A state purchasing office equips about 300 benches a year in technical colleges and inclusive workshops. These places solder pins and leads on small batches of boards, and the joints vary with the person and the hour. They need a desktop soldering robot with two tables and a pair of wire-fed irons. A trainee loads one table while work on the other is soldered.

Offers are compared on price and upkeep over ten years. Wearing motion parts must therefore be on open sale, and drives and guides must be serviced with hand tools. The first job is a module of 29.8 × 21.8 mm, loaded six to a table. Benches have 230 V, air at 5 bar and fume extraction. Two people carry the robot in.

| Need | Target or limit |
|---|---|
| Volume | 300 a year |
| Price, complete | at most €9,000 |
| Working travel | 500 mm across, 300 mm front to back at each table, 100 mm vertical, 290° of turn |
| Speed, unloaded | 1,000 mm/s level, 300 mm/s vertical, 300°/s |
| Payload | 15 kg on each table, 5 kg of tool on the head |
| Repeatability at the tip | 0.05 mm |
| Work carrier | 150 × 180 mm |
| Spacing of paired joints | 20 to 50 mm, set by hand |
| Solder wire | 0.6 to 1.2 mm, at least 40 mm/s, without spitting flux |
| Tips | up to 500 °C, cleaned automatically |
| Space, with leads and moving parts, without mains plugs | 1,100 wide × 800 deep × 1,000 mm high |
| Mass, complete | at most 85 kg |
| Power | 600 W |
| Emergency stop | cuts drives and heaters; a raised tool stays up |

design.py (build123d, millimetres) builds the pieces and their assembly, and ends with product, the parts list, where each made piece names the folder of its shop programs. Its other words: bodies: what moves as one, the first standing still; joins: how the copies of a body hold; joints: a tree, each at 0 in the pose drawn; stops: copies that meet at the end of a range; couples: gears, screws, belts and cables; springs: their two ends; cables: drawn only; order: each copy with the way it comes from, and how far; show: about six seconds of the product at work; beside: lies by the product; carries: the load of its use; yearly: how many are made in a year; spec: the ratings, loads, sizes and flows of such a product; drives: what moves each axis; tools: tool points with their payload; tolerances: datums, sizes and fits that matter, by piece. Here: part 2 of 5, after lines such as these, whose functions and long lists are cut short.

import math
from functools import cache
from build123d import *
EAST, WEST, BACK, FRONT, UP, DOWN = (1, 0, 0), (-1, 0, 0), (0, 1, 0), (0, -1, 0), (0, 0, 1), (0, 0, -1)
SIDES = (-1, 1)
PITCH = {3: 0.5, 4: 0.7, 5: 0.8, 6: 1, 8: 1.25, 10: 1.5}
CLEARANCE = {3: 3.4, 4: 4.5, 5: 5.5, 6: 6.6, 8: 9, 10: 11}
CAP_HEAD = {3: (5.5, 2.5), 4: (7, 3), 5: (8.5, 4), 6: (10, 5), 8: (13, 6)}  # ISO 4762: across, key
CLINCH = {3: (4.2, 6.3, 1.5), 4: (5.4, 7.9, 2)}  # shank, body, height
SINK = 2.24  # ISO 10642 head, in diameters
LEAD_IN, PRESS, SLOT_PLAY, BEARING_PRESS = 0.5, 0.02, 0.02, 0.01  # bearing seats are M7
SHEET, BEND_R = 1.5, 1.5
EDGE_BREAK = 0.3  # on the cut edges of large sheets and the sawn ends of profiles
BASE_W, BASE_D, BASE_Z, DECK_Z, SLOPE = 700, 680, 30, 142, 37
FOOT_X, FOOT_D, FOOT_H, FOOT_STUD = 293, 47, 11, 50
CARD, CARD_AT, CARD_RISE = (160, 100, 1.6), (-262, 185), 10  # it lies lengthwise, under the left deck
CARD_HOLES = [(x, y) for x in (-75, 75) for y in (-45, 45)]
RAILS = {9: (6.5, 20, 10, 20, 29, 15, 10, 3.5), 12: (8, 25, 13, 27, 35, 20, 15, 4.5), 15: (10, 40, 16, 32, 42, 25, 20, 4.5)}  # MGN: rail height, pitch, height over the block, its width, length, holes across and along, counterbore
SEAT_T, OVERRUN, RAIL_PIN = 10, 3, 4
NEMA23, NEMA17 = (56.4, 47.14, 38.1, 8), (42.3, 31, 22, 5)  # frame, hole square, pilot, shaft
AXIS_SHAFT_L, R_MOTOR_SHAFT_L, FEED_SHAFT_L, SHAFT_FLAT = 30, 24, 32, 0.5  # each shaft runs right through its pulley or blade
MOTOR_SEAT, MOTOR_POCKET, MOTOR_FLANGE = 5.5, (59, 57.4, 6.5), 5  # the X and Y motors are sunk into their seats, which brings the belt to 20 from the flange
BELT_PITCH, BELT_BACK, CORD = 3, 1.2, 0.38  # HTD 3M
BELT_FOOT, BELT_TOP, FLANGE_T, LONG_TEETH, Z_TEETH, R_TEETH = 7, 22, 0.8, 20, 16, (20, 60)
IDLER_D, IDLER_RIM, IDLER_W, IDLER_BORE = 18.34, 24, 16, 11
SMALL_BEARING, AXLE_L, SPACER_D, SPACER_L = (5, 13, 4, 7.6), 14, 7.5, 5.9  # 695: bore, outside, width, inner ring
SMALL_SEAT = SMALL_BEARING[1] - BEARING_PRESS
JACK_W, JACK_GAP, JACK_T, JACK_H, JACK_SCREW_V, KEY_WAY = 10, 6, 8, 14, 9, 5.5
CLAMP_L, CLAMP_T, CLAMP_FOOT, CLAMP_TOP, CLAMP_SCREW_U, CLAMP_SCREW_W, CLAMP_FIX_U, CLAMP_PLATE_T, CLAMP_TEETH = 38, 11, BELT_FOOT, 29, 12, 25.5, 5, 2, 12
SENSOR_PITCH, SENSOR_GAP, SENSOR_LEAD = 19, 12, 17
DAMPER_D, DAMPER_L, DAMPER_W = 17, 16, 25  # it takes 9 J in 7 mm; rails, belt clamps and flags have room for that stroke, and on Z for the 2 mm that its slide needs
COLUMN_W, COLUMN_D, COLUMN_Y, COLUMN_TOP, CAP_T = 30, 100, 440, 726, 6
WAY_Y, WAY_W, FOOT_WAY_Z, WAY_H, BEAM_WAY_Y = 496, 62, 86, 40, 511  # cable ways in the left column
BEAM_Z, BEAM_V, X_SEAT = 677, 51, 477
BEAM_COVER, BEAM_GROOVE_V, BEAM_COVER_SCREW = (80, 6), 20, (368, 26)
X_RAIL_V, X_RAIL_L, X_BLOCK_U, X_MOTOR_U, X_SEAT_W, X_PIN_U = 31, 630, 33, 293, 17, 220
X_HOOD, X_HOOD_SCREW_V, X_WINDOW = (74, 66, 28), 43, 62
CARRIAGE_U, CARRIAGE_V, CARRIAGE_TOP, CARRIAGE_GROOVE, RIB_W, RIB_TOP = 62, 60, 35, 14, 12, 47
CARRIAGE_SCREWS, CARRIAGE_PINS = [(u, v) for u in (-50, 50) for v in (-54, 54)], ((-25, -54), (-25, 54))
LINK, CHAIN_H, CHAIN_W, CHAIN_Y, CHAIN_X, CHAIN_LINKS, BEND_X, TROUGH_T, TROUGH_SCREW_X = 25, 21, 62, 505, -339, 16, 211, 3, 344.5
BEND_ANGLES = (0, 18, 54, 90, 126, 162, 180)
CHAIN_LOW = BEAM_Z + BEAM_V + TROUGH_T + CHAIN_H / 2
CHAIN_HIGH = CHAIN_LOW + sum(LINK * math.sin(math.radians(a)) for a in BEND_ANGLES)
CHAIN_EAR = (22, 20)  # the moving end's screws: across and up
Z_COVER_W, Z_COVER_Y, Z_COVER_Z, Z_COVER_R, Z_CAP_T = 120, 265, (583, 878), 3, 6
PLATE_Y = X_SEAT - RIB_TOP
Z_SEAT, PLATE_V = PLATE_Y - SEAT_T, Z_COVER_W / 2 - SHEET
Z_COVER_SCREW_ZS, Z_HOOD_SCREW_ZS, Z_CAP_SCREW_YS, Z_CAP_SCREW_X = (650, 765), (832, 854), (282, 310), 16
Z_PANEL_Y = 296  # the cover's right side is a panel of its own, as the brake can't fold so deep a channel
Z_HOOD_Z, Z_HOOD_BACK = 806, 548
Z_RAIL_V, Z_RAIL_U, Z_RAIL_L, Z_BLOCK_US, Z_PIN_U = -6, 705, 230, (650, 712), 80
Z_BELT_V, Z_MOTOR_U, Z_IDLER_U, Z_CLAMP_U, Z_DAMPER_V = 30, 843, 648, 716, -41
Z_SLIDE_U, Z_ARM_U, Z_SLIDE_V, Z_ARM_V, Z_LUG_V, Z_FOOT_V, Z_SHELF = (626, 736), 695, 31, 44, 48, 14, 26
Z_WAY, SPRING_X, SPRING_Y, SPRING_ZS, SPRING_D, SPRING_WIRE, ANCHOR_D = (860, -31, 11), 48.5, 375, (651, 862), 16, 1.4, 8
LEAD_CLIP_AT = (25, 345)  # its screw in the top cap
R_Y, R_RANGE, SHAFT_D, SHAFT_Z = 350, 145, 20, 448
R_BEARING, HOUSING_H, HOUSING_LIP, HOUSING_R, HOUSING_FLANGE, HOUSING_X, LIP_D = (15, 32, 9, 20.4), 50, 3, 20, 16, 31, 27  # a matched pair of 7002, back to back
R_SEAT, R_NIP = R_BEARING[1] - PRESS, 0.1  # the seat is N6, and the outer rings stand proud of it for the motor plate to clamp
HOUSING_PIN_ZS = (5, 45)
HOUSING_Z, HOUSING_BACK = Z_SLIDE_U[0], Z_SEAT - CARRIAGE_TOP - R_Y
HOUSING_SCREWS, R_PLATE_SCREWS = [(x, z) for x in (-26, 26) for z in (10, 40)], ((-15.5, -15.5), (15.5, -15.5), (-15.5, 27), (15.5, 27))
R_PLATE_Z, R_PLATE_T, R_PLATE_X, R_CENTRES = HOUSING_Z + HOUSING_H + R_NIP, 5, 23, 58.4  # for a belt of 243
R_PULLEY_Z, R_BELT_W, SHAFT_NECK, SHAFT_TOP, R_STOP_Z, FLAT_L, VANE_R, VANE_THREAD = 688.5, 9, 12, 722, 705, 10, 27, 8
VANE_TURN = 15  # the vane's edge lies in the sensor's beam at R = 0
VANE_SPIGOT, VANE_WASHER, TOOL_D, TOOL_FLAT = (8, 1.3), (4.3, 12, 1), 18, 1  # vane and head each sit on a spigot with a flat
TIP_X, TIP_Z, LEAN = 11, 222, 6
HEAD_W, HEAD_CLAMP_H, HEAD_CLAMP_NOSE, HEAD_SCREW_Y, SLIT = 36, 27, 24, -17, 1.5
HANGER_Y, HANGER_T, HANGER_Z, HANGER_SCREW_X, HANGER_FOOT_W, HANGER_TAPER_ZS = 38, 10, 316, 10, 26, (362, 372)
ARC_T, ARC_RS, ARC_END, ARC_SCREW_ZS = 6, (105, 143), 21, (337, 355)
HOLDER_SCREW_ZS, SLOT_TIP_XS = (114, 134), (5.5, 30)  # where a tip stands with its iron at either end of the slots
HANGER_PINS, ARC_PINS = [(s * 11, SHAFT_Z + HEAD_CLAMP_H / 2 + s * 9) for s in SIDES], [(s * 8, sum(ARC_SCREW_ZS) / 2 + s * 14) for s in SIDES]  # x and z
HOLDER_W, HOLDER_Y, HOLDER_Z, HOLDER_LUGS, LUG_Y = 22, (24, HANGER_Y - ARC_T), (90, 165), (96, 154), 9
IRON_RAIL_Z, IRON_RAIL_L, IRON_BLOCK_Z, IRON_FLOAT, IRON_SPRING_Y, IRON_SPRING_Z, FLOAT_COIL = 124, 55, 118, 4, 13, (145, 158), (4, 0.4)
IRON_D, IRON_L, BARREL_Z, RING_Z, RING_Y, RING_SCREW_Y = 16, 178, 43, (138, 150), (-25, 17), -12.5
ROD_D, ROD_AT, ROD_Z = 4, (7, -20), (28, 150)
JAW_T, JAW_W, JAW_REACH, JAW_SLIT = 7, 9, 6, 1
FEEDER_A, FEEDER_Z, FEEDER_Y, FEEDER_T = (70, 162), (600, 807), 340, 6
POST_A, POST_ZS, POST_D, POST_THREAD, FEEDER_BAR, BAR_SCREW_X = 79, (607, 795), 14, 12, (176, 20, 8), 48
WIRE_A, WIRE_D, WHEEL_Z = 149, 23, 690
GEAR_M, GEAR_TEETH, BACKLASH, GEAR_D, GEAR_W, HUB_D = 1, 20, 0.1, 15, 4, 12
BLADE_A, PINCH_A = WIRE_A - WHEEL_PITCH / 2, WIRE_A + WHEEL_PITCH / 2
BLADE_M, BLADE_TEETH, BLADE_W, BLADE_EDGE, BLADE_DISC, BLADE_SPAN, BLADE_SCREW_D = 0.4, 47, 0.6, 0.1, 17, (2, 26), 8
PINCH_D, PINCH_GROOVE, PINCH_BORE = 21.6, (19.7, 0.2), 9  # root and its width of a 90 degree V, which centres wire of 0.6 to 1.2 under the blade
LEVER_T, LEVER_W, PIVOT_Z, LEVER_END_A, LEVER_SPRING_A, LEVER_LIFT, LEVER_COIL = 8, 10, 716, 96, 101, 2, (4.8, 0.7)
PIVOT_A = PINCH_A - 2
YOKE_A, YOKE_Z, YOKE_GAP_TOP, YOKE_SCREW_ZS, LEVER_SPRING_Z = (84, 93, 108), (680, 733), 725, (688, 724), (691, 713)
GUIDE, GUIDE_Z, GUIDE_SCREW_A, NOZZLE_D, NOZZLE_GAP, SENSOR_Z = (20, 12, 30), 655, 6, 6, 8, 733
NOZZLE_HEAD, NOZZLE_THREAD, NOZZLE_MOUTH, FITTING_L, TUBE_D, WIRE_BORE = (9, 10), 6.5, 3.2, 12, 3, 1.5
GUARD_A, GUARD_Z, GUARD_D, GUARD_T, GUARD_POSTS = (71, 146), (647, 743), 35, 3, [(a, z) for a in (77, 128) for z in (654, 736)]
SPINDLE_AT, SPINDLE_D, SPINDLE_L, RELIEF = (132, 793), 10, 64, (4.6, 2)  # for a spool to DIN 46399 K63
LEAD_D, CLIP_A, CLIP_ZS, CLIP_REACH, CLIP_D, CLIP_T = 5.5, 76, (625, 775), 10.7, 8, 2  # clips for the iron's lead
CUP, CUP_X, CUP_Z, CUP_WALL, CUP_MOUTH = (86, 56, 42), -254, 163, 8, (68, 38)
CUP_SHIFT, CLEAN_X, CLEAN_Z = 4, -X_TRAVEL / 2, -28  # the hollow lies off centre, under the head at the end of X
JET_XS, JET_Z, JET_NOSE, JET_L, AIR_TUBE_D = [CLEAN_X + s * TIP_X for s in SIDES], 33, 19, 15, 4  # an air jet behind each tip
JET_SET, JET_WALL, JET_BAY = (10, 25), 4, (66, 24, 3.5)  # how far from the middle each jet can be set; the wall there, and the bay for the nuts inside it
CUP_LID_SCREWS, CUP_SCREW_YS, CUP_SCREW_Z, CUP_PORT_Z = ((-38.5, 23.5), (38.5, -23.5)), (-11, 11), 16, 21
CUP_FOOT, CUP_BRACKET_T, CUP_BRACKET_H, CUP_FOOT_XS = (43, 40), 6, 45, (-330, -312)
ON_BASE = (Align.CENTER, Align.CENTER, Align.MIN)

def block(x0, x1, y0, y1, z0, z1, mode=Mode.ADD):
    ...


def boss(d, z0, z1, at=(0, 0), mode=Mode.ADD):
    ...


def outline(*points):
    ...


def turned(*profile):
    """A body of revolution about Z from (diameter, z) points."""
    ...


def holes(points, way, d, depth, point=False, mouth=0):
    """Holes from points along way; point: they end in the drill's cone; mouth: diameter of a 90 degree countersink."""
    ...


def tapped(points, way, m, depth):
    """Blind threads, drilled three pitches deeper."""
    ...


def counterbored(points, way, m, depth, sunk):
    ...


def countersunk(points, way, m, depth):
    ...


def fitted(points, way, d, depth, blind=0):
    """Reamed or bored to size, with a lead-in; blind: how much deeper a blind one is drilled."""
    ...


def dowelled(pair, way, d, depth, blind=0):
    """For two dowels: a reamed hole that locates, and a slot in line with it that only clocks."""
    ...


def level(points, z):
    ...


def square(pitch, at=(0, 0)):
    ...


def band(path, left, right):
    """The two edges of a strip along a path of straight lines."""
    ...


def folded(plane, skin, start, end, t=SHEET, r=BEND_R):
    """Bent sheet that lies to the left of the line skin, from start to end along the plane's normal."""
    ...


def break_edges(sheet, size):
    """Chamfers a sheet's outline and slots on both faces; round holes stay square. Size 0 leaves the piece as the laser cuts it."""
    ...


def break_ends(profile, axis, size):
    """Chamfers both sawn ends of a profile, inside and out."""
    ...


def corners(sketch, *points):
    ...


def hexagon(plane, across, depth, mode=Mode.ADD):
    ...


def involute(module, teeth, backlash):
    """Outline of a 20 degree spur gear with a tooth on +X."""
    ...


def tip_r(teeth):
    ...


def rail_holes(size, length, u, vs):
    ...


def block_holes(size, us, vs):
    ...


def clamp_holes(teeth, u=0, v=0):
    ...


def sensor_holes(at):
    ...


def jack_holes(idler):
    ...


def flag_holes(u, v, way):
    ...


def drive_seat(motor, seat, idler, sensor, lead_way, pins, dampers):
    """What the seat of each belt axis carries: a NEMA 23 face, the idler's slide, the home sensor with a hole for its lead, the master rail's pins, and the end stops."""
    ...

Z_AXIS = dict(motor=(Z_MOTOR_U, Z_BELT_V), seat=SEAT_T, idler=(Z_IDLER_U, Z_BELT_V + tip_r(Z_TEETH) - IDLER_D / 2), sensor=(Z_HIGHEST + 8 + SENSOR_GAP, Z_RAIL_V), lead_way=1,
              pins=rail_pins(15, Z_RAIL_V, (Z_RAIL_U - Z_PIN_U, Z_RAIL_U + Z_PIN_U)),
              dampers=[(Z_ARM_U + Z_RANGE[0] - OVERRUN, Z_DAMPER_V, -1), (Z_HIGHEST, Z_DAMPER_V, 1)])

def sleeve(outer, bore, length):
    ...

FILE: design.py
def beam_cover_section():
    with BuildSketch() as section:
        Rectangle(*BEAM_COVER, align=(Align.CENTER, Align.MIN))
        fillet(section.vertices().group_by(Axis.Y)[-1], 3)
        fillet(section.vertices().group_by(Axis.Y)[0], 0.8)
        with Locations(*[(s * BEAM_GROOVE_V, BEAM_COVER[1]) for s in SIDES]):
            Circle(1, mode=Mode.SUBTRACT)
    return section.sketch


def make_beam_cover(edge=EDGE_BREAK):
    with BuildPart() as cover:
        extrude(Plane.YZ * beam_cover_section(), amount=BASE_W / 2 + COLUMN_W, both=True)
        break_ends(cover, Axis.X, edge)
        countersunk([(u * BEAM_COVER_SCREW[0], v * BEAM_COVER_SCREW[1], BEAM_COVER[1]) for u in SIDES for v in SIDES], DOWN, 4, BEAM_COVER[1])
    return cover.part


def make_x_motor_hood():
    u, v, h, clear = X_HOOD[0] / 2, X_HOOD[1] / 2, X_HOOD[2], SHEET + BEND_R + 0.5
    with BuildPart() as hood:
        folded(Plane.YZ, [(BEAM_V - 1, SHEET), (v, SHEET), (v, h), (-v, h), (-v, SHEET), (1 - BEAM_V, SHEET)], clear - u, u - clear)
        folded(Plane.XZ, [(u, 0.5), (u, h), (-u, h), (-u, 0.5)], clear - v, v - clear)
        holes([(0, s * X_HOOD_SCREW_V, 0) for s in SIDES], UP, CLEARANCE[4], SHEET)
    return hood.part


def make_x_carriage():
    """Rides on four blocks behind the beam's cover, and reaches over and under it with two ribs."""
    seat = RAILS[15][2]
    half = [(CARRIAGE_GROOVE, CLAMP_TOP), (CARRIAGE_GROOVE, seat), (CARRIAGE_V, seat), (CARRIAGE_V, RIB_TOP), (CARRIAGE_V - RIB_W, RIB_TOP), (CARRIAGE_V - RIB_W, CARRIAGE_TOP)]
    with BuildPart() as carriage:
        with BuildSketch(Plane.YZ):
            outline(*half, *[(-v, w) for v, w in half[::-1]])
        extrude(amount=CARRIAGE_U, both=True)
        with BuildSketch(Plane.XY.offset(seat)):
            with Locations((0, CARRIAGE_GROOVE - 3)):
                RectangleRounded(CLAMP_L + 6, 16, 6.5)  # room for the belt clamp's screws
        extrude(amount=CLAMP_TOP - seat, mode=Mode.SUBTRACT)
        counterbored(level(block_holes(15, (-X_BLOCK_U, X_BLOCK_U), (-X_RAIL_V, X_RAIL_V)), CARRIAGE_TOP), DOWN, 3, CARRIAGE_TOP - seat, CARRIAGE_TOP - seat - 13)
        countersunk(level(clamp_holes(LONG_TEETH), CARRIAGE_TOP), DOWN, 4, CARRIAGE_TOP - CLAMP_TOP)
        tapped(level(CARRIAGE_SCREWS, RIB_TOP), DOWN, 5, 13)
        fitted(level(CARRIAGE_PINS, RIB_TOP), DOWN, 5 - PRESS, 12, blind=1)
        tapped(flag_holes(CARRIAGE_U, X_RAIL_V, 1), WEST, 3, 6)
    return carriage.part


# Z unit

def make_back_plate():
    """In the Z axis' frame."""
    low, high = Z_COVER_Z[0] + Z_CAP_T, Z_COVER_Z[1] - Z_CAP_T
    with BuildPart() as plate:
        block(low, high, -PLATE_V, PLATE_V, -SEAT_T, 0)
        drive_seat(**Z_AXIS)
        holes(level(rail_holes(15, Z_RAIL_L, Z_RAIL_U, (Z_RAIL_V,)), 0), DOWN, 3, SEAT_T)
        holes(level([*jack_holes(Z_AXIS["idler"]), *feeder_bar_holes()], 0), DOWN, 4, SEAT_T)
        holes([(SPRING_ZS[1], -SPRING_X, 0)], DOWN, 6, SEAT_T)
        holes([(*Z_WAY[:2], 0)], DOWN, Z_WAY[2], SEAT_T)
        counterbored([(BEAM_Z - v, u, 0) for u, v in CARRIAGE_SCREWS], DOWN, 5, SEAT_T, 5.5)
        fitted([(BEAM_Z - v, u, -SEAT_T) for u, v in CARRIAGE_PINS], UP, 5, SEAT_T)
        for s in SIDES:
            tapped([(u, s * PLATE_V, -SEAT_T / 2) for u in Z_COVER_SCREW_ZS + Z_HOOD_SCREW_ZS], (0, -s, 0), 3, 8)
        for u, way in ((low, EAST), (high, WEST)):
            tapped([(u, s * Z_CAP_SCREW_X, -SEAT_T / 2) for s in SIDES], way, 4, 7)
    return plate.part


def feeder_bar_holes():
    return [(z, v) for z in POST_ZS for v in (-BAR_SCREW_X, BAR_SCREW_X)]


def make_z_slide():
    """In the Z axis' frame: a foot on the two blocks, a shelf over the idler, an arm over the belt and a lug between the dampers."""
    (low, high), seat = Z_SLIDE_U, RAILS[15][2]
    with BuildPart() as slide:
        with BuildSketch(Plane.XY.offset(seat)) as plan:
            outline((low, -Z_SLIDE_V), (Z_ARM_U, -Z_SLIDE_V), (Z_ARM_U, -Z_LUG_V), (high, -Z_LUG_V), (high, Z_ARM_V), (Z_ARM_U, Z_ARM_V), (Z_ARM_U, Z_SLIDE_V), (low, Z_SLIDE_V))
            fillet(corners(plan, (Z_ARM_U, -Z_SLIDE_V), (Z_ARM_U, Z_SLIDE_V)), 3.3)
        extrude(amount=CARRIAGE_TOP - seat)
        block(low, high, Z_FOOT_V, Z_ARM_V, seat, Z_SHELF, Mode.SUBTRACT)
        with BuildSketch(Plane.XY.offset(seat)):
            with Locations((Z_CLAMP_U + 10, Z_ARM_V)):
                RectangleRounded(CLAMP_L + 32, 2 * (Z_ARM_V - Z_FOOT_V - 4), 6.5)
        extrude(amount=CLAMP_TOP - seat, mode=Mode.SUBTRACT)
        counterbored(level(block_holes(15, Z_BLOCK_US, (Z_RAIL_V,)), CARRIAGE_TOP), DOWN, 3, CARRIAGE_TOP - seat, CARRIAGE_TOP - seat - 13)
        countersunk(level(clamp_holes(Z_TEETH, Z_CLAMP_U, Z_BELT_V), CARRIAGE_TOP), DOWN, 4, CARRIAGE_TOP - CLAMP_TOP)
        holes([(HOUSING_Z + z, x, CARRIAGE_TOP) for x, z in HOUSING_SCREWS], DOWN, 5, CARRIAGE_TOP - seat)
        tapped([(SHAFT_TOP + SHEET / 2 + s * SENSOR_PITCH / 2, Z_RAIL_V, CARRIAGE_TOP) for s in SIDES], DOWN, 3, 6)
        fitted([(R_STOP_Z, 0, CARRIAGE_TOP)], DOWN, 4 - PRESS, 11, blind=1)
        fitted([(HOUSING_Z + z, Z_RAIL_V, CARRIAGE_TOP) for z in HOUSING_PIN_ZS], DOWN, 4 - PRESS, 8, blind=1)
        tapped(flag_holes(high, Z_RAIL_V, 1), WEST, 3, 6)
    return slide.part


def z_cap(shaft_hole):
    with BuildPart() as cap:
        with BuildSketch() as plan:
            with Locations((0, (Z_COVER_Y + SHEET + 0.3 + PLATE_Y) / 2)):
                Rectangle(2 * PLATE_V, PLATE_Y - Z_COVER_Y - SHEET - 0.3)
            fillet(plan.vertices().group_by(Axis.Y)[0], Z_COVER_R + 0.5)
        extrude(amount=Z_CAP_T)
        face, way = (0, UP) if shaft_hole else (Z_CAP_T, DOWN)
        countersunk([(s * Z_CAP_SCREW_X, PLATE_Y - SEAT_T / 2, face) for s in SIDES], way, 4, Z_CAP_T)
        for s in SIDES:
            tapped([(s * PLATE_V, y, Z_CAP_T / 2) for y in Z_CAP_SCREW_YS[:1 + (s > 0)]], (-s, 0, 0), 3, 8)
        if shaft_hole:
            holes([(0, R_Y, 0)], UP, SHAFT_D + 3, Z_CAP_T)
            holes([(-Z_AXIS["idler"][1], Z_SEAT - JACK_W, 0)], UP, KEY_WAY, Z_CAP_T)  # for the key that tensions the Z belt
        else:
            holes([(*LEAD_CLIP_AT, 0)], UP, 3, Z_CAP_T)
    return cap.part


def make_z_top_cap():
    return z_cap(False)


def make_z_bottom_cap():
    return z_cap(True)


def z_cover_screws(side):
    return [(PLATE_Y - SEAT_T / 2, z) for z in Z_COVER_SCREW_ZS] + [(y, z - s * Z_CAP_T / 2) for y in Z_CAP_SCREW_YS[:1 + (side > 0)] for z, s in zip(Z_COVER_Z, SIDES)]


def z_hood_screws():
    return [(PLATE_Y - SEAT_T / 2, z) for z in Z_HOOD_SCREW_ZS]


def make_z_cover(edge=EDGE_BREAK):
    x = Z_COVER_W / 2
    with BuildPart() as cover:
        folded(Plane.XY, [(-x, PLATE_Y - 0.5), (-x, Z_COVER_Y), (x, Z_COVER_Y), (x, Z_PANEL_Y - 0.5)], *Z_COVER_Z, r=Z_COVER_R)
        break_edges(cover, edge)
        holes([(-x, y, z) for y, z in z_cover_screws(-1) + z_hood_screws()], EAST, CLEARANCE[3], Z_COVER_W)
    return cover.part


def make_z_side_panel(edge=EDGE_BREAK):
    """Lies flat, x along the robot's depth and y up."""
    with BuildPart() as panel:
        block(Z_PANEL_Y, PLATE_Y - 0.5, *Z_COVER_Z, 0, SHEET)
        break_edges(panel, edge)
        holes(level(z_cover_screws(1) + z_hood_screws(), 0), UP, CLEARANCE[3], SHEET)
    return panel.part


def make_z_motor_hood():
    """Laps over the Z cover's sides, and carries the drag chain's moving end."""
    x, front, top, clear = Z_COVER_W / 2 + SHEET, Z_SEAT - 2, Z_COVER_Z[1], SHEET + BEND_R + 0.5
    with BuildPart() as hood:
        folded(Plane.XY, [(x, front), (x, Z_HOOD_BACK), (-x, Z_HOOD_BACK), (-x, front)], Z_HOOD_Z, top - clear)
        folded(Plane.YZ, [(Z_HOOD_BACK, Z_HOOD_Z), (Z_HOOD_BACK, top), (PLATE_Y + 0.5, top)], clear - x, x - clear)
        holes([(-x, y, z) for y, z in z_hood_screws()], EAST, CLEARANCE[3], 2 * x)
        block(x - SHEET, x, CHAIN_Y - CHAIN_W / 2 - 0.5, CHAIN_Y + CHAIN_W / 2 + 0.5, Z_HOOD_Z, round(CHAIN_HIGH + CHAIN_H / 2 + 1), Mode.SUBTRACT)
        holes([(x, CHAIN_Y + s * CHAIN_EAR[0], CHAIN_HIGH + CHAIN_EAR[1]) for s in SIDES], WEST, CLINCH[3][0], SHEET)
    return hood.part


def coil(outer, wire, length):
    return sleeve(outer, outer - 2 * wire, length)


def make_balance_spring():
    """Pulls with about 10 to 35 N over the stroke. Its hooks lie in the posts' grooves, and aren't drawn."""
    return coil(SPRING_D, SPRING_WIRE, SPRING_ZS[1] - SPRING_ZS[0] - ANCHOR_D)


# R spindle, about its own axis but for the shaft

def make_r_housing():
    """It is warmed to take the bearings."""
    flange = HOUSING_BACK - HOUSING_FLANGE
    half = [(HOUSING_R, -HOUSING_R), (HOUSING_R, flange), (HOUSING_X, flange), (HOUSING_X, HOUSING_BACK)]
    with BuildPart() as housing:
        with BuildSketch():
            outline(*half, *[(-x, y) for x, y in half[::-1]])
        extrude(amount=HOUSING_H)
        holes([(0, 0, HOUSING_H)], DOWN, LIP_D, HOUSING_H)
        fitted([(0, 0, HOUSING_H)], DOWN, R_SEAT, HOUSING_H - HOUSING_LIP)
        tapped(level(R_PLATE_SCREWS, HOUSING_H), DOWN, 4, 8)
        holes([(x, flange, z) for x, z in HOUSING_SCREWS], BACK, CLEARANCE[5], HOUSING_FLANGE)
        dowelled([(-Z_RAIL_V, HOUSING_BACK, z) for z in HOUSING_PIN_ZS], FRONT, 4, 9, blind=1)
        tapped([(HOUSING_X, SPRING_Y - R_Y, SPRING_ZS[0] - HOUSING_Z)], WEST, 6, 10)
    return housing.part


R_SPACER_L = HOUSING_H - HOUSING_LIP - 2 * R_BEARING[2] + R_NIP
R_NUT_Z, VANE_TOP = HOUSING_Z + HOUSING_LIP + 2 * R_BEARING[2] + R_SPACER_L, SHAFT_TOP + VANE_SPIGOT[1]
TOOL_SCREW_Z = SHAFT_Z + HEAD_CLAMP_H / 2


def make_outer_spacer(stock=0):
    """Both spacers are ground to one length side by side, so that the bearings have the preload that their maker ground into them."""
    return sleeve(R_BEARING[1] - 0.2, LIP_D + 1, R_SPACER_L + stock)


def make_inner_spacer(stock=0):
    return sleeve(SHAFT_D - 0.5, R_BEARING[0] + 0.1, R_SPACER_L + stock)


def make_r_shaft(stock=0):
    """The ground journal for two 7002 bearings ends in M15 x 1 for the lock nut. Flats clock the head, the pulley and the vane."""
    shoulder, journal, tool, spigot = HOUSING_Z + HOUSING_LIP + stock / 2, R_BEARING[0], SHAFT_Z + HEAD_CLAMP_H, VANE_SPIGOT[0]
    with BuildPart() as shaft:
        turned((0, SHAFT_Z), (TOOL_D - 2, SHAFT_Z), (TOOL_D, SHAFT_Z + 1), (TOOL_D, tool), (SHAFT_D, tool), (SHAFT_D, shoulder), (journal + stock, shoulder), (journal + stock, R_NUT_Z - 1), (journal, R_NUT_Z),
               (journal, R_PULLEY_Z - 1), (journal - 2, R_PULLEY_Z), (SHAFT_NECK, R_PULLEY_Z), (SHAFT_NECK, SHAFT_TOP - LEAD_IN), (SHAFT_NECK - 2 * LEAD_IN, SHAFT_TOP), (spigot, SHAFT_TOP), (spigot, VANE_TOP), (0, VANE_TOP))
        block(TOOL_D / 2 - TOOL_FLAT, TOOL_D, -TOOL_D, TOOL_D, TOOL_SCREW_Z - FLAT_L / 2, TOOL_SCREW_Z + FLAT_L / 2, Mode.SUBTRACT)
        block(-SHAFT_NECK, SHAFT_NECK, -SHAFT_NECK, SHAFT_FLAT - SHAFT_NECK / 2, R_STOP_Z - FLAT_L / 2, R_STOP_Z + FLAT_L / 2, Mode.SUBTRACT)
        block(-spigot, spigot, -spigot, TOOL_FLAT - spigot / 2, SHAFT_TOP, VANE_TOP, Mode.SUBTRACT)
        tapped([(0, 0, VANE_TOP)], DOWN, 4, VANE_THREAD)
    return shaft.part


def make_r_motor_plate():
    """Clamps the bearings' outer rings; its slots tension the belt."""
    with BuildPart() as plate:
        with BuildSketch():
            with Locations((0, (HOUSING_BACK - 1 - R_CENTRES - R_PLATE_X) / 2)):
                RectangleRounded(2 * R_PLATE_X, HOUSING_BACK - 1 + R_CENTRES + R_PLATE_X, 3)
            Circle(LIP_D / 2, mode=Mode.SUBTRACT)
            with Locations((0, -R_CENTRES)):
                SlotCenterToCenter(3, NEMA17[2] + 0.4, rotation=90, mode=Mode.SUBTRACT)
            with Locations(*square(NEMA17[1], (0, -R_CENTRES))):
                SlotCenterToCenter(3, CLEARANCE[3] + 0.2, rotation=90, mode=Mode.SUBTRACT)
        extrude(amount=R_PLATE_T)
        holes(level(R_PLATE_SCREWS, 0), UP, CLEARANCE[4], R_PLATE_T)
    return plate.part


def make_r_vane():
    """Half a disc: the sensor tells on which side of home the head stands, right up to either stop."""
    with BuildPart() as vane:
        with BuildSketch():
            Circle(VANE_R)
            Rectangle(VANE_R, 2 * VANE_R, rotation=-VANE_TURN, align=(Align.MAX, Align.CENTER), mode=Mode.SUBTRACT)
            Circle(8)
            Circle(VANE_SPIGOT[0] / 2 + 0.1, mode=Mode.SUBTRACT)
            with Locations((0, TOOL_FLAT - VANE_SPIGOT[0] / 2 - 0.1)):
                Rectangle(VANE_SPIGOT[0], 2 * TOOL_FLAT, align=(Align.CENTER, Align.MAX))
        extrude(amount=SHEET)
    return vane.part


# Head

def make_shaft_clamp():
    """Goes up to the shaft's shoulder; a set screw on the flat clocks it before the slit is drawn shut."""
    with BuildPart() as clamp:
        with BuildSketch() as plan:
            with Locations((0, (HANGER_Y - HEAD_CLAMP_NOSE) / 2)):
                Rectangle(HEAD_W, HANGER_Y + HEAD_CLAMP_NOSE)
            fillet(plan.vertices().group_by(Axis.Y)[0], 2)
        extrude(amount=HEAD_CLAMP_H)
        fitted([(0, 0, HEAD_CLAMP_H)], DOWN, TOOL_D, HEAD_CLAMP_H)
        holes([(HEAD_W / 2, 0, HEAD_CLAMP_H / 2)], WEST, 5, HEAD_W / 2)
        pinch = [(-HEAD_W / 2, HEAD_SCREW_Y, HEAD_CLAMP_H / 2)]
        holes(pinch, EAST, 5, HEAD_W)
        counterbored(pinch, EAST, 5, HEAD_W / 2, 5.5)
        block(-SLIT / 2, SLIT / 2, -HEAD_CLAMP_NOSE, 0, 0, HEAD_CLAMP_H, Mode.SUBTRACT)
        tapped([(s * HANGER_SCREW_X, HANGER_Y, HEAD_CLAMP_H / 2) for s in SIDES], FRONT, 5, 12)
        fitted([(x, HANGER_Y, z - SHAFT_Z) for x, z in HANGER_PINS], FRONT, 4 - PRESS, 8, blind=1)
    return clamp.part


def make_hanger():
    """Lies flat, y up; its face z = HANGER_T looks forward."""
    top = SHAFT_Z + HEAD_CLAMP_H
    half = [(HANGER_FOOT_W / 2, HANGER_Z), (HANGER_FOOT_W / 2, HANGER_TAPER_ZS[0]), (HEAD_W / 2, HANGER_TAPER_ZS[1]), (HEAD_W / 2, top)]
    with BuildPart() as hanger:
        with BuildSketch() as face:
            outline(*half, *[(-x, z) for x, z in half[::-1]])
            fillet(face.vertices().group_by(Axis.Y)[1], 6)
        extrude(amount=HANGER_T)
        dowelled(level(HANGER_PINS, HANGER_T), DOWN, 4, HANGER_T)
        fitted(level(ARC_PINS, HANGER_T), DOWN, 4 - PRESS, HANGER_T)
        holes([(s * HANGER_SCREW_X, top - HEAD_CLAMP_H / 2, 0) for s in SIDES], UP, CLEARANCE[5], HANGER_T)
        holes([(0, z, 0) for z in ARC_SCREW_ZS], UP, 5, HANGER_T)
    return hanger.part


def about_tip(side, r, angle, tip_x=TIP_X):
    return (side * (tip_x + r * math.sin(math.radians(angle))), TIP_Z + r * math.cos(math.radians(angle)))


def make_arc_bracket():
    """Lies flat, y up. Each iron slides in two level slots, whose play lets it lean up to 14 degrees: the tips are set 16 to 60 apart, and down to 8 with more lean."""
    with BuildPart() as bracket:
        with BuildSketch() as plan:
            with BuildLine():
                for r in ARC_RS:
                    Line(about_tip(-1, r, 0), about_tip(1, r, 0))
                    for s in SIDES:
                        ThreePointArc(*[about_tip(s, r, a) for a in (0, ARC_END / 2, ARC_END)])
                for s in SIDES:
                    Line(*[about_tip(s, r, ARC_END) for r in ARC_RS])
            make_face()
            fillet(corners(plan, *[about_tip(s, r, ARC_END) for s in SIDES for r in ARC_RS]), 4)
            for s in SIDES:
                with Locations(*[about_tip(s, r, LEAN, sum(SLOT_TIP_XS) / 2) for r in HOLDER_SCREW_ZS]):
                    SlotCenterToCenter(SLOT_TIP_XS[1] - SLOT_TIP_XS[0], CLEARANCE[4], mode=Mode.SUBTRACT)
        extrude(amount=ARC_T)
        holes([(0, z, 0) for z in ARC_SCREW_ZS], UP, CLEARANCE[5], ARC_T)
        dowelled(level(ARC_PINS, 0), UP, 4, ARC_T)
    return bracket.part


def make_iron_holder():
    """In an iron's frame. Its two lugs end the float; the upper one holds the spring and its adjusting screw."""
    x = HOLDER_W / 2
    with BuildPart() as holder:
        block(-x, x, *HOLDER_Y, *HOLDER_Z)
        block(-x, x, LUG_Y, HOLDER_Y[0], HOLDER_Z[0], HOLDER_LUGS[0])
        block(-x, x, LUG_Y, HOLDER_Y[0], HOLDER_LUGS[1], HOLDER_Z[1])
        depth = HOLDER_Y[1] - HOLDER_Y[0]
        holes([(0, HOLDER_Y[0], z) for z, _ in rail_holes(9, IRON_RAIL_L, IRON_RAIL_Z, (0,))[::2]], BACK, 3, depth)
        holes([(0, HOLDER_Y[0], z) for z in HOLDER_SCREW_ZS], BACK, 4, depth)
        holes([(0, IRON_SPRING_Y, HOLDER_Z[1])], DOWN, 5, HOLDER_Z[1] - HOLDER_LUGS[1])
    return holder.part


def make_iron_clamp():
    """In an iron's frame: a plate on the rail's block, with a slit ring for the iron and a socket for the needle's rod."""
    x, back, mid = HOLDER_W / 2, HOLDER_Y[0] - RAILS[9][2], sum(RING_Z) / 2
    with BuildPart() as clamp:
        block(-x, x, LUG_Y, back, HOLDER_LUGS[0], RING_Z[0])
        block(-x, x, *RING_Y, *RING_Z)
        holes([(v, LUG_Y, z) for z, v in block_holes(9, (IRON_BLOCK_Z,), (0,))], BACK, CLEARANCE[3], back - LUG_Y)
        fitted([(0, 0, RING_Z[1])], DOWN, IRON_D, RING_Z[1] - RING_Z[0])
        holes([(*ROD_AT, RING_Z[1])], DOWN, ROD_D + 0.1, RING_Z[1] - RING_Z[0])
        holes([(0, IRON_SPRING_Y, RING_Z[1])], DOWN, 4.5, RING_Z[1] - IRON_SPRING_Z[0])
        holes([(-x, RING_SCREW_Y, mid)], EAST, 3, HOLDER_W)
        holes([(-x, RING_SCREW_Y, mid)], EAST, CLEARANCE[3], x)
        holes([(ROD_AT[0], RING_Y[0], mid)], BACK, 3, ROD_AT[1] - RING_Y[0])
        block(-SLIT / 2, SLIT / 2, RING_Y[0], 0, *RING_Z, Mode.SUBTRACT)
    return clamp.part


def make_float_spring():
    """Adds 2 to 4 N at the tip to the 2 N that the iron weighs."""
    return coil(*FLOAT_COIL, IRON_SPRING_Z[1] - IRON_SPRING_Z[0])


def make_needle_rod():
    with BuildPart() as rod:
        boss(ROD_D, 0, ROD_Z[1] - ROD_Z[0])
    return rod.part


def make_swivel_jaw():
    """Two of these lie back to back on one screw, which closes both slits and locks the angle."""
    with BuildPart() as jaw:
        block(-JAW_T / 2, JAW_T / 2, -4.5, JAW_REACH + 4, -JAW_W / 2, JAW_W / 2)
        holes([(0, JAW_REACH, JAW_W / 2)], DOWN, ROD_D, JAW_W)
        holes([(-JAW_T / 2, 0, 0)], EAST, CLEARANCE[3], JAW_T)
        block(-JAW_SLIT / 2, JAW_SLIT / 2, -4.5, JAW_REACH, -JAW_W / 2, JAW_W / 2, Mode.SUBTRACT)
    return jaw.part


# Wire feeders. Flat pieces lie with x outward and y up, and are turned over for the left feeder.

def make_feeder_bar():
    with BuildPart() as bar:
        Box(*FEEDER_BAR, align=ON_BASE)
        holes([(v, 0, 0) for _, v in feeder_bar_holes()[:2]], UP, CLEARANCE[4], FEEDER_BAR[2])
        holes([(s * POST_A, 0, 0) for s in SIDES], UP, CLEARANCE[5], FEEDER_BAR[2])
    return bar.part


POST_L = PLATE_Y - FEEDER_Y - FEEDER_T


def make_feeder_post():
    with BuildPart() as post:
        boss(POST_D, 0, POST_L)
        chamfer(post.edges().filter_by(GeomType.CIRCLE), LEAD_IN)
        tapped([(0, 0, 0)], UP, 5, POST_THREAD)
        tapped([(0, 0, POST_L)], DOWN, 5, POST_THREAD)
    return post.part


def guide_holes():
    return [(WIRE_A + s * GUIDE_SCREW_A, z) for z in (GUIDE_Z, SENSOR_Z) for s in SIDES]


def yoke_holes():
    return [((YOKE_A[0] + YOKE_A[1]) / 2, z) for z in YOKE_SCREW_ZS]


def make_feeder_plate():
    motor = (BLADE_A, WHEEL_Z)
    with BuildPart() as plate:
        with BuildSketch():
            with Locations((sum(FEEDER_A) / 2, sum(FEEDER_Z) / 2)):
                RectangleRounded(FEEDER_A[1] - FEEDER_A[0], FEEDER_Z[1] - FEEDER_Z[0], 2)
        extrude(amount=FEEDER_T)
        holes([(*motor, 0)], UP, NEMA17[2] + 0.1, FEEDER_T)
        holes(level(square(NEMA17[1], motor) + guide_holes(), 0), UP, CLEARANCE[3], FEEDER_T)
        holes(level([(POST_A, z) for z in POST_ZS] + [SPINDLE_AT], 0), UP, CLEARANCE[5], FEEDER_T)
        holes(level(GUARD_POSTS + yoke_holes() + [(CLIP_A, z) for z in CLIP_ZS], 0), UP, 3, FEEDER_T)
        holes([(PIVOT_A, PIVOT_Z, 0)], UP, 4, FEEDER_T)
        holes([(WIRE_A, SENSOR_Z, 0)], UP, 4.5, FEEDER_T)
    return plate.part


def make_feed_gear():
    """Pressed onto the hub of either wheel."""
    with BuildPart() as gear:
        with BuildSketch():
            involute(GEAR_M, GEAR_TEETH, BACKLASH)
        extrude(amount=GEAR_W)
        fitted([(0, 0, GEAR_W)], DOWN, HUB_D, GEAR_W)
    return gear.part


HUB_FIT, BLADE_R = HUB_D + 0.04, BLADE_M * (BLADE_TEETH / 2 + 1)
BEVEL_R = BLADE_R - 2 * BLADE_M


def make_blade_wheel(seat=HUB_FIT, bevelled=True):
    """Its teeth drive the wire and pierce its wall, so that the flux doesn't spit; their bevels and the gear's seat are ground. It is locked on its shaft with its edge standing in the pinch wheel's V."""
    (back, front), disc = BLADE_SPAN, GEAR_D + GEAR_W
    with BuildPart() as wheel:
        turned((0, back), (HUB_D - 0.4, back), (HUB_D - 0.4, GEAR_D - LEAD_IN), (seat, GEAR_D), (seat, disc), (BLADE_DISC, disc), (BLADE_DISC, front), (0, front))
        with BuildSketch(Plane.XY.offset(WIRE_D - BLADE_W / 2)):
            involute(BLADE_M, BLADE_TEETH, 0)
        extrude(amount=BLADE_W)
        for s in SIDES if bevelled else ():
            side, edge = WIRE_D + s * BLADE_W / 2, WIRE_D + s * BLADE_EDGE / 2
            with BuildSketch(Plane.XZ) as bevel:
                outline((BEVEL_R, side), (2 * BLADE_R - BEVEL_R, 2 * edge - side), (2 * BLADE_R - BEVEL_R, side + s), (BEVEL_R, side + s))
            revolve(bevel.sketch, Axis.Z, mode=Mode.SUBTRACT)
        fitted([(0, 0, back)], UP, NEMA17[3], front - back)
        holes([(HUB_D / 2, 0, BLADE_SCREW_D)], WEST, 3, HUB_D / 2)
    return wheel.part


PINCH_SEAT = 2 * SPACER_L + LEVER_T


def make_pinch_wheel():
    """Carries the wire in its groove, against the blade."""
    disc, front, half = GEAR_D + GEAR_W, PINCH_SEAT + 2 * SMALL_BEARING[2], PINCH_GROOVE[1] / 2
    mouth = half + (PINCH_D - PINCH_GROOVE[0]) / 2
    with BuildPart() as wheel:
        turned((PINCH_BORE, GEAR_D), (HUB_FIT - 0.6, GEAR_D), (HUB_FIT, GEAR_D + LEAD_IN), (HUB_FIT, disc), (16, disc), (16, disc + 0.5), (PINCH_D, disc + 0.5), (PINCH_D, WIRE_D - mouth), (PINCH_GROOVE[0], WIRE_D - half),
               (PINCH_GROOVE[0], WIRE_D + half), (PINCH_D, WIRE_D + mouth), (PINCH_D, front), (SMALL_SEAT + 2 * LEAD_IN, front), (SMALL_SEAT, front - LEAD_IN),
               (SMALL_SEAT, PINCH_SEAT), (PINCH_BORE, PINCH_SEAT))
    return wheel.part

def make_pinch_lever():
    """A bell crank: the spring lifts its long arm, which presses the pinch wheel onto the wire."""
    half = LEVER_W / 2
    with BuildPart() as lever:
        with BuildSketch() as plan:
            outline((LEVER_END_A, PIVOT_Z - half), (PIVOT_A - half, PIVOT_Z - half), (PIVOT_A - half, WHEEL_Z - half), (PINCH_A + half, WHEEL_Z - half), (PINCH_A + half, PIVOT_Z + half), (LEVER_END_A, PIVOT_Z + half))
            fillet(plan.vertices().group_by(Axis.X)[-1] + corners(plan, (PIVOT_A - half, PIVOT_Z - half), (PIVOT_A - half, WHEEL_Z - half)), 4.5)
        extrude(amount=LEVER_T)
        fitted([(PIVOT_A, PIVOT_Z, LEVER_T)], DOWN, SMALL_BEARING[0], LEVER_T)
        holes([(PINCH_A, WHEEL_Z, 0)], UP, 4, LEVER_T)
        holes([(LEVER_SPRING_A, PIVOT_Z - half, LEVER_T / 2)], BACK, 5.2, LEVER_SPRING_Z[1] - PIVOT_Z + half)
    return lever.part


YOKE_T = 2 * SPACER_L + LEVER_T
YOKE_GAP = PIVOT_Z - LEVER_W / 2 - round((PIVOT_A - LEVER_END_A) * math.tan(math.radians(LEVER_LIFT)), 1)


def make_spring_yoke():
    """Holds the lever's spring below the arm, and above it the screw that sets the wheels' gap."""
    back, throat, nose = YOKE_A
    with BuildPart() as yoke:
        with BuildSketch() as plan:
            outline((back, YOKE_Z[0]), (nose, YOKE_Z[0]), (nose, YOKE_GAP), (throat, YOKE_GAP), (throat, YOKE_GAP_TOP), (nose, YOKE_GAP_TOP), (nose, YOKE_Z[1]), (back, YOKE_Z[1]))
            fillet(corners(plan, (throat, YOKE_GAP), (throat, YOKE_GAP_TOP)), 2.8)
        extrude(amount=YOKE_T)
        holes(level(yoke_holes(), 0), UP, CLEARANCE[3], YOKE_T)
        holes([(LEVER_SPRING_A, YOKE_Z[0], YOKE_T / 2)], BACK, 6 - PITCH[6], YOKE_GAP - YOKE_Z[0])
        holes([(LEVER_SPRING_A, YOKE_Z[0], YOKE_T / 2)], BACK, 6, 14)
        holes([(LEVER_SPRING_A, YOKE_Z[1], YOKE_T / 2)], FRONT, 4, YOKE_Z[1] - YOKE_GAP_TOP)
    return yoke.part


def make_lever_spring():
    """Gives about 24 N between the wheels, and 40 N with its screw turned in."""
    return coil(*LEVER_COIL, LEVER_SPRING_Z[1] - LEVER_SPRING_Z[0])


def make_outlet_block():
    with BuildPart() as outlet:
        Box(*GUIDE, align=ON_BASE)
        holes([(0, -GUIDE[1] / 2, WIRE_D)], BACK, NOZZLE_D + 0.1, GUIDE[1])
        holes([(GUIDE[0] / 2, 0, WIRE_D)], WEST, 3, GUIDE[0] / 2)
        tapped([(s * GUIDE_SCREW_A, 0, 0) for s in SIDES], UP, 3, 7)
    return outlet.part


NOZZLE_Z = GUIDE_Z - GUIDE[1] / 2
NOZZLE_L = WHEEL_Z - NOZZLE_GAP - NOZZLE_Z
TUBE_DEPTH = NOZZLE_HEAD[1] + NOZZLE_L - 13


def make_outlet_nozzle():
    """Takes the wire from between the wheels."""
    across, low = NOZZLE_HEAD[0], -NOZZLE_HEAD[1]
    with BuildPart() as nozzle:
        turned((0, low), (across, low), (across, 0), (NOZZLE_D, 0), (NOZZLE_D, NOZZLE_L - 5), (NOZZLE_MOUTH + 0.8, NOZZLE_L), (0, NOZZLE_L))
        tapped([(0, 0, low)], UP, 5, NOZZLE_THREAD)
        holes([(0, 0, low)], UP, TUBE_D, TUBE_DEPTH, point=True)
        holes([(0, 0, NOZZLE_L)], DOWN, WIRE_BORE, NOZZLE_L - low, mouth=NOZZLE_MOUTH)
    return nozzle.part


def make_feeder_guard():
    with BuildPart() as guard:
        with BuildSketch():
            with Locations((sum(GUARD_A) / 2, sum(GUARD_Z) / 2)):
                RectangleRounded(GUARD_A[1] - GUARD_A[0], GUARD_Z[1] - GUARD_Z[0], 2)
        extrude(amount=GUARD_T)
        holes(level(GUARD_POSTS, 0), UP, 3.8, GUARD_T)
    return guard.part


def make_spool_spindle():
    """Ends in M6 for the knurled nut that keeps the spool on; the spool's own weight brakes it."""
    end = SPINDLE_L + 12
    with BuildPart() as spindle:
        turned((0, 0), (SPINDLE_D, 0), (SPINDLE_D, SPINDLE_L - LEAD_IN), (SPINDLE_D - 2 * LEAD_IN, SPINDLE_L), (RELIEF[0], SPINDLE_L),
               (RELIEF[0], SPINDLE_L + RELIEF[1]), (6, SPINDLE_L + RELIEF[1]), (6, end - 0.7), (RELIEF[0], end), (0, end))
        tapped([(0, 0, 0)], UP, 5, POST_THREAD)
    return spindle.part


# Tip cleaner

def make_cleaner_cup():
    """Two jets blow the solder off the tips. They slide in slots in the back wall, and are set with the irons; the bay's floor keeps their nuts from turning. The drops gather on the floor, fume and dust are sucked out at the back, and the plug in front lets a brush in."""
    with BuildPart() as cup:
        Box(*CUP, align=ON_BASE)
        with BuildSketch(Plane.XY.offset(CUP[2])):
            with Locations((CUP_SHIFT, 0)):
                RectangleRounded(CUP[0] - 2 * CUP_WALL, CUP[1] - 2 * CUP_WALL, 8.5)
        extrude(amount=12 - CUP[2], mode=Mode.SUBTRACT)
        holes([(0, -CUP[1] / 2, CUP_PORT_Z)], BACK, 8, CUP_WALL)
        holes([(CLEAN_X - CUP_X, CUP[1] / 2, CUP_PORT_Z)], FRONT, 10, CUP_WALL)
        with BuildSketch(Plane.XY.offset(CUP[2])):
            with Locations((CLEAN_X - CUP_X, CUP[1] / 2 - JET_WALL - JET_BAY[1] / 2)):
                RectangleRounded(*JET_BAY)
        extrude(amount=JET_Z - 4.1 - CUP[2], mode=Mode.SUBTRACT)
        with BuildSketch(Plane.XZ.offset(-CUP[1] / 2)):
            with Locations(*[(CLEAN_X - CUP_X + s * sum(JET_SET) / 2, JET_Z) for s in SIDES]):
                SlotCenterToCenter(JET_SET[1] - JET_SET[0], CLEARANCE[5])
        extrude(amount=CUP_WALL, mode=Mode.SUBTRACT)
        holes([(-CUP[0] / 2, y, CUP_SCREW_Z) for y in CUP_SCREW_YS], EAST, 4, CUP_WALL + CUP_SHIFT + 1)
        tapped(level(CUP_LID_SCREWS, CUP[2]), DOWN, 3, 6)
    return cup.part


def make_cleaner_lid():
    with BuildPart() as lid:
        with BuildSketch():
            RectangleRounded(*CUP[:2], 1)
            with Locations((CUP_SHIFT, 0)):
                RectangleRounded(*CUP_MOUTH, 8, mode=Mode.SUBTRACT)
        extrude(amount=SHEET)
        holes(level(CUP_LID_SCREWS, 0), UP, CLEARANCE[3], SHEET)
    return lid.part


CUP_SIDE = CUP_X - CUP[0] / 2


def make_cleaner_bracket():
    y = CUP_FOOT[1] / 2
    with BuildPart() as bracket:
        block(CUP_SIDE - CUP_FOOT[0], CUP_SIDE, -y, y, 0, CUP_BRACKET_T)
        block(CUP_SIDE - CUP_BRACKET_T, CUP_SIDE, -y, y, 0, CUP_BRACKET_H)
        holes([(x, 0, 0) for x in CUP_FOOT_XS], UP, CLEARANCE[4], CUP_BRACKET_T)
        holes([(CUP_SIDE, v, CUP_Z + CUP_SCREW_Z - DECK_Z) for v in CUP_SCREW_YS], WEST, CLEARANCE[4], CUP_BRACKET_T)
    return bracket.part


def make_motion_card():
    with BuildPart() as card:
        Box(*CARD, align=ON_BASE)
        holes(level(CARD_HOLES, 0), UP, 3.2, CARD[2])
    return card.part


# Standard parts. A screw's origin lies under its head, or at the top of a flat or set screw, and its shank points to -z.

def shank(m, length):
    return [(0, -length), (0.77 * m, -length), (m, 0.12 * m - length)]


@cache
def make_cap_screw(m, length):
    across, key = CAP_HEAD[m]
    with BuildPart() as screw:
        turned(*shank(m, length), (m, 0), (across, 0), (across, 0.9 * m), (0.9 * across, m), (0, m))
        hexagon(Plane.XY.offset(m), key, -0.55 * m, Mode.SUBTRACT)
    return screw.part


@cache
def make_button_screw(m, length):
    high = 0.55 * m
    with BuildPart() as screw:
        with BuildSketch(Plane.XZ):
            with BuildLine():
                Polyline((0.4 * m, high), (0, high), *[(d / 2, z) for d, z in shank(m, length)], (m / 2, 0), (0.95 * m, 0), (0.95 * m, 0.15 * high))
                RadiusArc((0.95 * m, 0.15 * high), (0.4 * m, high), -1.1 * m)
            make_face()
        revolve(axis=Axis.Z)
        hexagon(Plane.XY.offset(high), 0.62 * m, -0.35 * m, Mode.SUBTRACT)
    return screw.part


@cache
def make_flat_screw(m, length):
    with BuildPart() as screw:
        turned(*shank(m, length), (m, (1 - SINK) * m / 2), (SINK * m, 0), (0, 0))
        hexagon(Plane.XY, 0.62 * m, -0.4 * m, Mode.SUBTRACT)
    return screw.part


@cache
def make_set_screw(m, length):
    with BuildPart() as screw:
        turned(*shank(m, length), (m, 0), (0, 0))
        hexagon(Plane.XY, m / 2, -0.5 * m, Mode.SUBTRACT)
    return screw.part


@cache
def make_nut(m, across, high):
    with BuildPart() as nut:
        hexagon(Plane.XY, across, high)
        boss(m, 0, high, mode=Mode.SUBTRACT)
    return nut.part


@cache
def make_ring(bore, outside, width):
    with BuildPart() as ring:
        boss(outside, 0, width)
        boss(bore, 0, width, mode=Mode.SUBTRACT)
    return ring.part


@cache
def make_dowel(d, length):
    with BuildPart() as dowel:
        boss(d, 0, length)
        chamfer(dowel.edges().filter_by(GeomType.CIRCLE), d / 10)
    return dowel.part


@cache
def make_clinch_nut(m):
    stem, across, high = CLINCH[m]
    with BuildPart() as nut:
        turned((m, -0.9), (stem, -0.9), (stem, 0), (across, 0), (across, high), (m, high))
    return nut.part


def make_knurled_nut():
    with BuildPart() as nut:
        turned((6, 0), (12, 0), (12, 7.8), (24, 7.8), (24, 13.8), (6, 13.8))
    return nut.part


def make_thumb_screw():
    with BuildPart() as screw:
        turned(*shank(3, 8), (3, 0), (6, 0), (6, 5), (11.4, 5), (12, 5.3), (12, 7.2), (11.4, 7.5), (0, 7.5))
    return screw.part


def make_axle_screw():
    """A shoulder screw; its origin lies where the shoulder seats."""
    d = SMALL_BEARING[0] - 0.03
    with BuildPart() as screw:
        turned(*shank(4, 4), (4, 0), (d, 0), (d, AXLE_L), (SPACER_D, AXLE_L), (SPACER_D, AXLE_L + 3.5), (0, AXLE_L + 3.5))
        hexagon(Plane.XY.offset(AXLE_L + 3.5), 3, -2.2, Mode.SUBTRACT)
    return screw.part


@cache
def make_spring_post(length):
    """Its origin lies at the shoulder; the hook hangs in the groove."""
    with BuildPart() as post:
        turned(*shank(6, 8), (6, 0), (ANCHOR_D, 0), (ANCHOR_D, length - 1), (6, length - 1), (6, length + 1), (ANCHOR_D, length + 1), (ANCHOR_D, length + 3), (0, length + 3))
    return post.part


def make_guard_post():
    with BuildPart() as post:
        hexagon(Plane.XY, 5.5, GUARD_D)
        boss(3, -5, 0)
        boss(3, GUARD_D - 8, GUARD_D, mode=Mode.SUBTRACT)
    return post.part


def make_lock_nut():
    with BuildPart() as nut:
        turned((15, 0), (20, 0), (25, 1.2), (25, 5), (15, 5))
        with PolarLocations(12.5, 4):
            Box(4, 4, 5, align=ON_BASE, mode=Mode.SUBTRACT)
    return nut.part


def make_foot():
    with BuildPart() as foot:
        turned((0, 0), (FOOT_D, 0), (FOOT_D, 5), (FOOT_D - 4, 7), (0, 7))
    return foot.part


def make_foot_stud():
    with BuildPart() as stud:
        turned((0, 7), (FOOT_D - 4, 7), (FOOT_D - 8, 9.5), (18, FOOT_H + 1), (10, FOOT_H + 1), (10, FOOT_STUD - 1), (8, FOOT_STUD), (0, FOOT_STUD))
        hexagon(Plane.XY.offset(FOOT_H + 1), 14, 5)
    return stud.part


def make_damper():
    """A hollow elastomer barrel, with its screw; drawn as one piece."""
    with BuildPart() as damper:
        turned(*shank(4, 8), (4, 0), (DAMPER_D - 4, 0), (DAMPER_D, 5), (DAMPER_D, DAMPER_L - 5), (DAMPER_D - 4, DAMPER_L), (8, DAMPER_L), (8, 6), (0, 6))
        hexagon(Plane.XY.offset(6), 3, -2, Mode.SUBTRACT)
    return damper.part


# Rails, motors, pulleys and belts

@cache
def make_rail(size, length):
    high, sunk = RAILS[size][0], RAILS[size][7]
    with BuildPart() as rail:
        block(-length / 2, length / 2, -size / 2, size / 2, 0, high)
        for s in SIDES:
            block(-length / 2, length / 2, s * (size / 2 - 0.8), s * size / 2, high - 3.2, high - 1.2, Mode.SUBTRACT)
        counterbored(level(rail_holes(size, length, 0, (0,)), high), DOWN, 3, high, sunk)
    return rail.part


@cache
def make_rail_block(size):
    high, _, top, width, length = RAILS[size][:5]
    with BuildPart() as carriage:
        block(-length / 2, length / 2, -width / 2, width / 2, size / 3 - 1, top)
        block(-length / 2, length / 2, -size / 2 - 0.03, size / 2 + 0.03, 0, high + 0.3, Mode.SUBTRACT)
        for s in SIDES:
            block(-length / 2, length / 2, s * (size / 2 - 0.7), s * (size / 2 + 1), high - 3.17, high - 1.23)  # the rows of balls
        holes(level(block_holes(size, (0,), (0,)), top), DOWN, 3, 4)
    return carriage.part


PLUG_DEPTH, PLUG_H, BRAKE_L = 30, 5, 38


@cache
def make_stator(size, length, brake=0):
    """The flange lies at z = 0 and the socket on +x. A NEMA 23 flange has through holes, a NEMA 17 face has threads."""
    frame, pitch, pilot, shaft = size
    with BuildPart() as motor:
        with BuildSketch() as section:
            Rectangle(frame, frame)
            chamfer(section.vertices(), 3.5 if size == NEMA17 else 3.2)
        extrude(amount=-length - brake)
        if size == NEMA23:
            with BuildSketch(Plane.XY.offset(-MOTOR_FLANGE)):
                with Locations(*square(frame)):
                    RectangleRounded(20, 20, 5)
            extrude(amount=-length - brake, mode=Mode.SUBTRACT)
            holes(level(square(pitch), 0), DOWN, CLEARANCE[4], MOTOR_FLANGE)
        else:
            holes(level(square(pitch), 0), DOWN, 3, 5)
        boss(pilot, 0, 1.6)
        for depth in (PLUG_DEPTH, length + brake / 2) if brake else (PLUG_DEPTH,):
            block(frame / 2, frame / 2 + PLUG_H, -7, 7, -depth - 4, -depth + 4)
        boss(shaft + 0.04, 4 - length, 1.6, mode=Mode.SUBTRACT)
        boss(0.64 * frame + 0.3, 9.9 - length, -9.9, mode=Mode.SUBTRACT)
    return motor.part


@cache
def make_rotor(size, length, reach):
    frame, shaft = size[0], size[3]
    with BuildPart() as rotor:
        boss(shaft, 4.1 - length, reach)
        boss(0.64 * frame, 10 - length, -10)
        block(shaft / 2 - SHAFT_FLAT, shaft, -shaft, shaft, 4, reach, Mode.SUBTRACT)
    return rotor.part


PULLEYS = {"Axis": (LONG_TEETH, 16, NEMA23[3], -7.5, 16, -4), "Z": (Z_TEETH, 11, NEMA23[3], -7.5, 16, -4),
           "R motor": (R_TEETH[0], R_BELT_W + 1, NEMA17[3], -7.5, 16, -4.3), "R": (R_TEETH[1], R_BELT_W + 1, SHAFT_NECK, 20, 26, R_STOP_Z - R_PULLEY_Z - FLANGE_T)}


def pulley_screws(bore):
    """Where set screws enter a hub: one on the shaft's flat, and on the linear axes a second one square to it."""
    return (EAST, BACK) if bore == NEMA23[3] else (EAST,)


@cache
def make_pulley(teeth, width, bore, hub, hub_d, screw_z):
    """HTD 3M. Its teeth run from z = 0 to width, its hub from the nearer end of them to z = hub."""
    rim = 2 * tip_r(teeth) + 5.6
    with BuildPart() as pulley:
        with BuildSketch():
            Circle(tip_r(teeth))
            with PolarLocations(tip_r(teeth) - 0.25, teeth):
                Circle(0.95, mode=Mode.SUBTRACT)
        extrude(amount=width)
        boss(rim, -FLANGE_T, 0)
        boss(rim, width, width + FLANGE_T)
        boss(hub_d, 0 if hub < 0 else width, hub)
        boss(bore, -30, 30, mode=Mode.SUBTRACT)
        for way in pulley_screws(bore):
            holes([(0, 0, screw_z)], way, 4, hub_d / 2)
    return pulley.part


@cache
def make_belt(width, driver_r, follower_r, span, offset, land):
    """The belt's back, from the cords outward, round a pulley at the origin and a wheel at (-span, offset). The teeth are left off but for their land on the clamped run."""
    def loop(grow, mode):
        a, b = driver_r + CORD + grow, follower_r + CORD + grow
        way = math.atan2(offset, -span)
        turn = math.acos((a - b) / math.hypot(span, offset))
        at = lambda centre, r, angle: (centre[0] + r * math.cos(angle), centre[1] + r * math.sin(angle))
        with BuildLine() as line:
            ThreePointArc(*[at((0, 0), a, t) for t in (way + turn, way + math.pi, way - turn)])
            ThreePointArc(*[at((-span, offset), b, t) for t in (way + turn, way, way - turn)])
            for s in SIDES:
                Line(at((0, 0), a, way + s * turn), at((-span, offset), b, way + s * turn))
        make_face(line.edges(), mode=mode)

    with BuildPart() as belt:
        with BuildSketch():
            loop(BELT_BACK - CORD * (land > 0), Mode.ADD)
            loop(-CORD * (land == 0), Mode.SUBTRACT)
            if land:
                with Locations((-span / 2, driver_r + land / 2)):
                    Rectangle(span, land)
        extrude(amount=width)
    return belt.part


def axis_belt(axis, teeth, width):
    return make_belt(width, tip_r(teeth), IDLER_D / 2, axis["motor"][0] - axis["idler"][0], axis["idler"][1] - axis["motor"][1], 0.6)


def make_home_sensor():
    """Its slot runs along x, and its lead leaves on +x."""
    with BuildPart() as sensor:
        block(-7, 7, -13, 13, 0, 3.5)
        block(-3.5, 3.5, -6.5, 6.5, 0, 15.5)
        block(0, 7, -3, 3, 0, 6.5)
        block(-4, 4, -2.5, 2.5, 6.5, 16, Mode.SUBTRACT)
        holes(level(sensor_holes((0, 0)), 0), UP, 3.3, 3.5)
    return sensor.part


# Drag chain. The links that roll from the runs into the bend are drawn with the cables

def chain_links(path):
    """Two side bands with a pin at each joint, and two cross bars on each link."""
    left, right = band(path, CHAIN_H / 2, CHAIN_H / 2)
    for s in SIDES:
        side = Plane.XZ.offset(s * CHAIN_W / 2)
        with BuildSketch(side) as bands:
            outline(*left, *right[::-1])
        extrude(bands.sketch, amount=-s * 4)
        with BuildSketch(side) as pins:
            with Locations(*path[1:-1]):
                Circle(3.5)
        extrude(pins.sketch, amount=-s, mode=Mode.SUBTRACT)
    with BuildSketch(Plane.XZ) as bars:
        for a, b in zip(path, path[1:]):
            with Locations(Pos((a[0] + b[0]) / 2, (a[1] + b[1]) / 2) * Rot(Z=math.degrees(math.atan2(b[1] - a[1], b[0] - a[0])))):
                with Locations(*[(0, s * (CHAIN_H / 2 - 1.5)) for s in SIDES]):
                    Rectangle(14, 3)
    extrude(bars.sketch, amount=CHAIN_W / 2 - 4, both=True)


def make_chain_run():
    """The links that always lie in the guide trough, with the trough."""
    floor, x = BEAM_Z + BEAM_V, BASE_W / 2 - 0.5
    with BuildPart() as chain:
        chain_links([(CHAIN_X + k * LINK, CHAIN_LOW) for k in range(CHAIN_LINKS + 1)])
        block(-x, x, -CHAIN_W / 2 - 2.2, CHAIN_W / 2 + 2.2, floor, floor + TROUGH_T)
        for s in SIDES:
            block(-x, x, s * (CHAIN_W / 2 + 0.2), s * (CHAIN_W / 2 + 2.2), floor, floor + TROUGH_T + 3)
        with BuildSketch(Plane.XY.offset(floor + TROUGH_T)) as mouths:
            with Locations(*[(s * TROUGH_SCREW_X, BEAM_WAY_Y - CHAIN_Y) for s in SIDES]):
                SlotCenterToCenter(2, 3 * SINK)
        extrude(mouths.sketch, amount=-(3 * SINK - CLEARANCE[3]) / 2, taper=45, mode=Mode.SUBTRACT)
        with BuildSketch(Plane.XY.offset(floor)):
            with Locations(*[(s * TROUGH_SCREW_X, BEAM_WAY_Y - CHAIN_Y) for s in SIDES]):
                SlotCenterToCenter(2, CLEARANCE[3])
        extrude(amount=TROUGH_T, mode=Mode.SUBTRACT)
    return chain.part


def make_chain_bend():
    path = [(BEND_X - LINK, CHAIN_LOW)]
    for a in BEND_ANGLES:
        path.append((path[-1][0] + LINK * math.cos(math.radians(a)), path[-1][1] + LINK * math.sin(math.radians(a))))
    with BuildPart() as chain:
        chain_links(path)
    return chain.part


def make_chain_end():
    """The moving end's bracket; x = 0 is the hood's outer face."""
    with BuildPart() as end:
        block(-8, 3, -CHAIN_W / 2, CHAIN_W / 2, -CHAIN_H / 2, CHAIN_H / 2)
        block(0, 3, -CHAIN_W / 2, CHAIN_W / 2, 0, CHAIN_EAR[1] + 5)
        block(-8, 3, 4 - CHAIN_W / 2, CHAIN_W / 2 - 4, 3 - CHAIN_H / 2, CHAIN_H / 2 - 3, Mode.SUBTRACT)
        holes([(0, s * CHAIN_EAR[0], CHAIN_EAR[1]) for s in SIDES], EAST, CLEARANCE[3], 3)
    return end.part
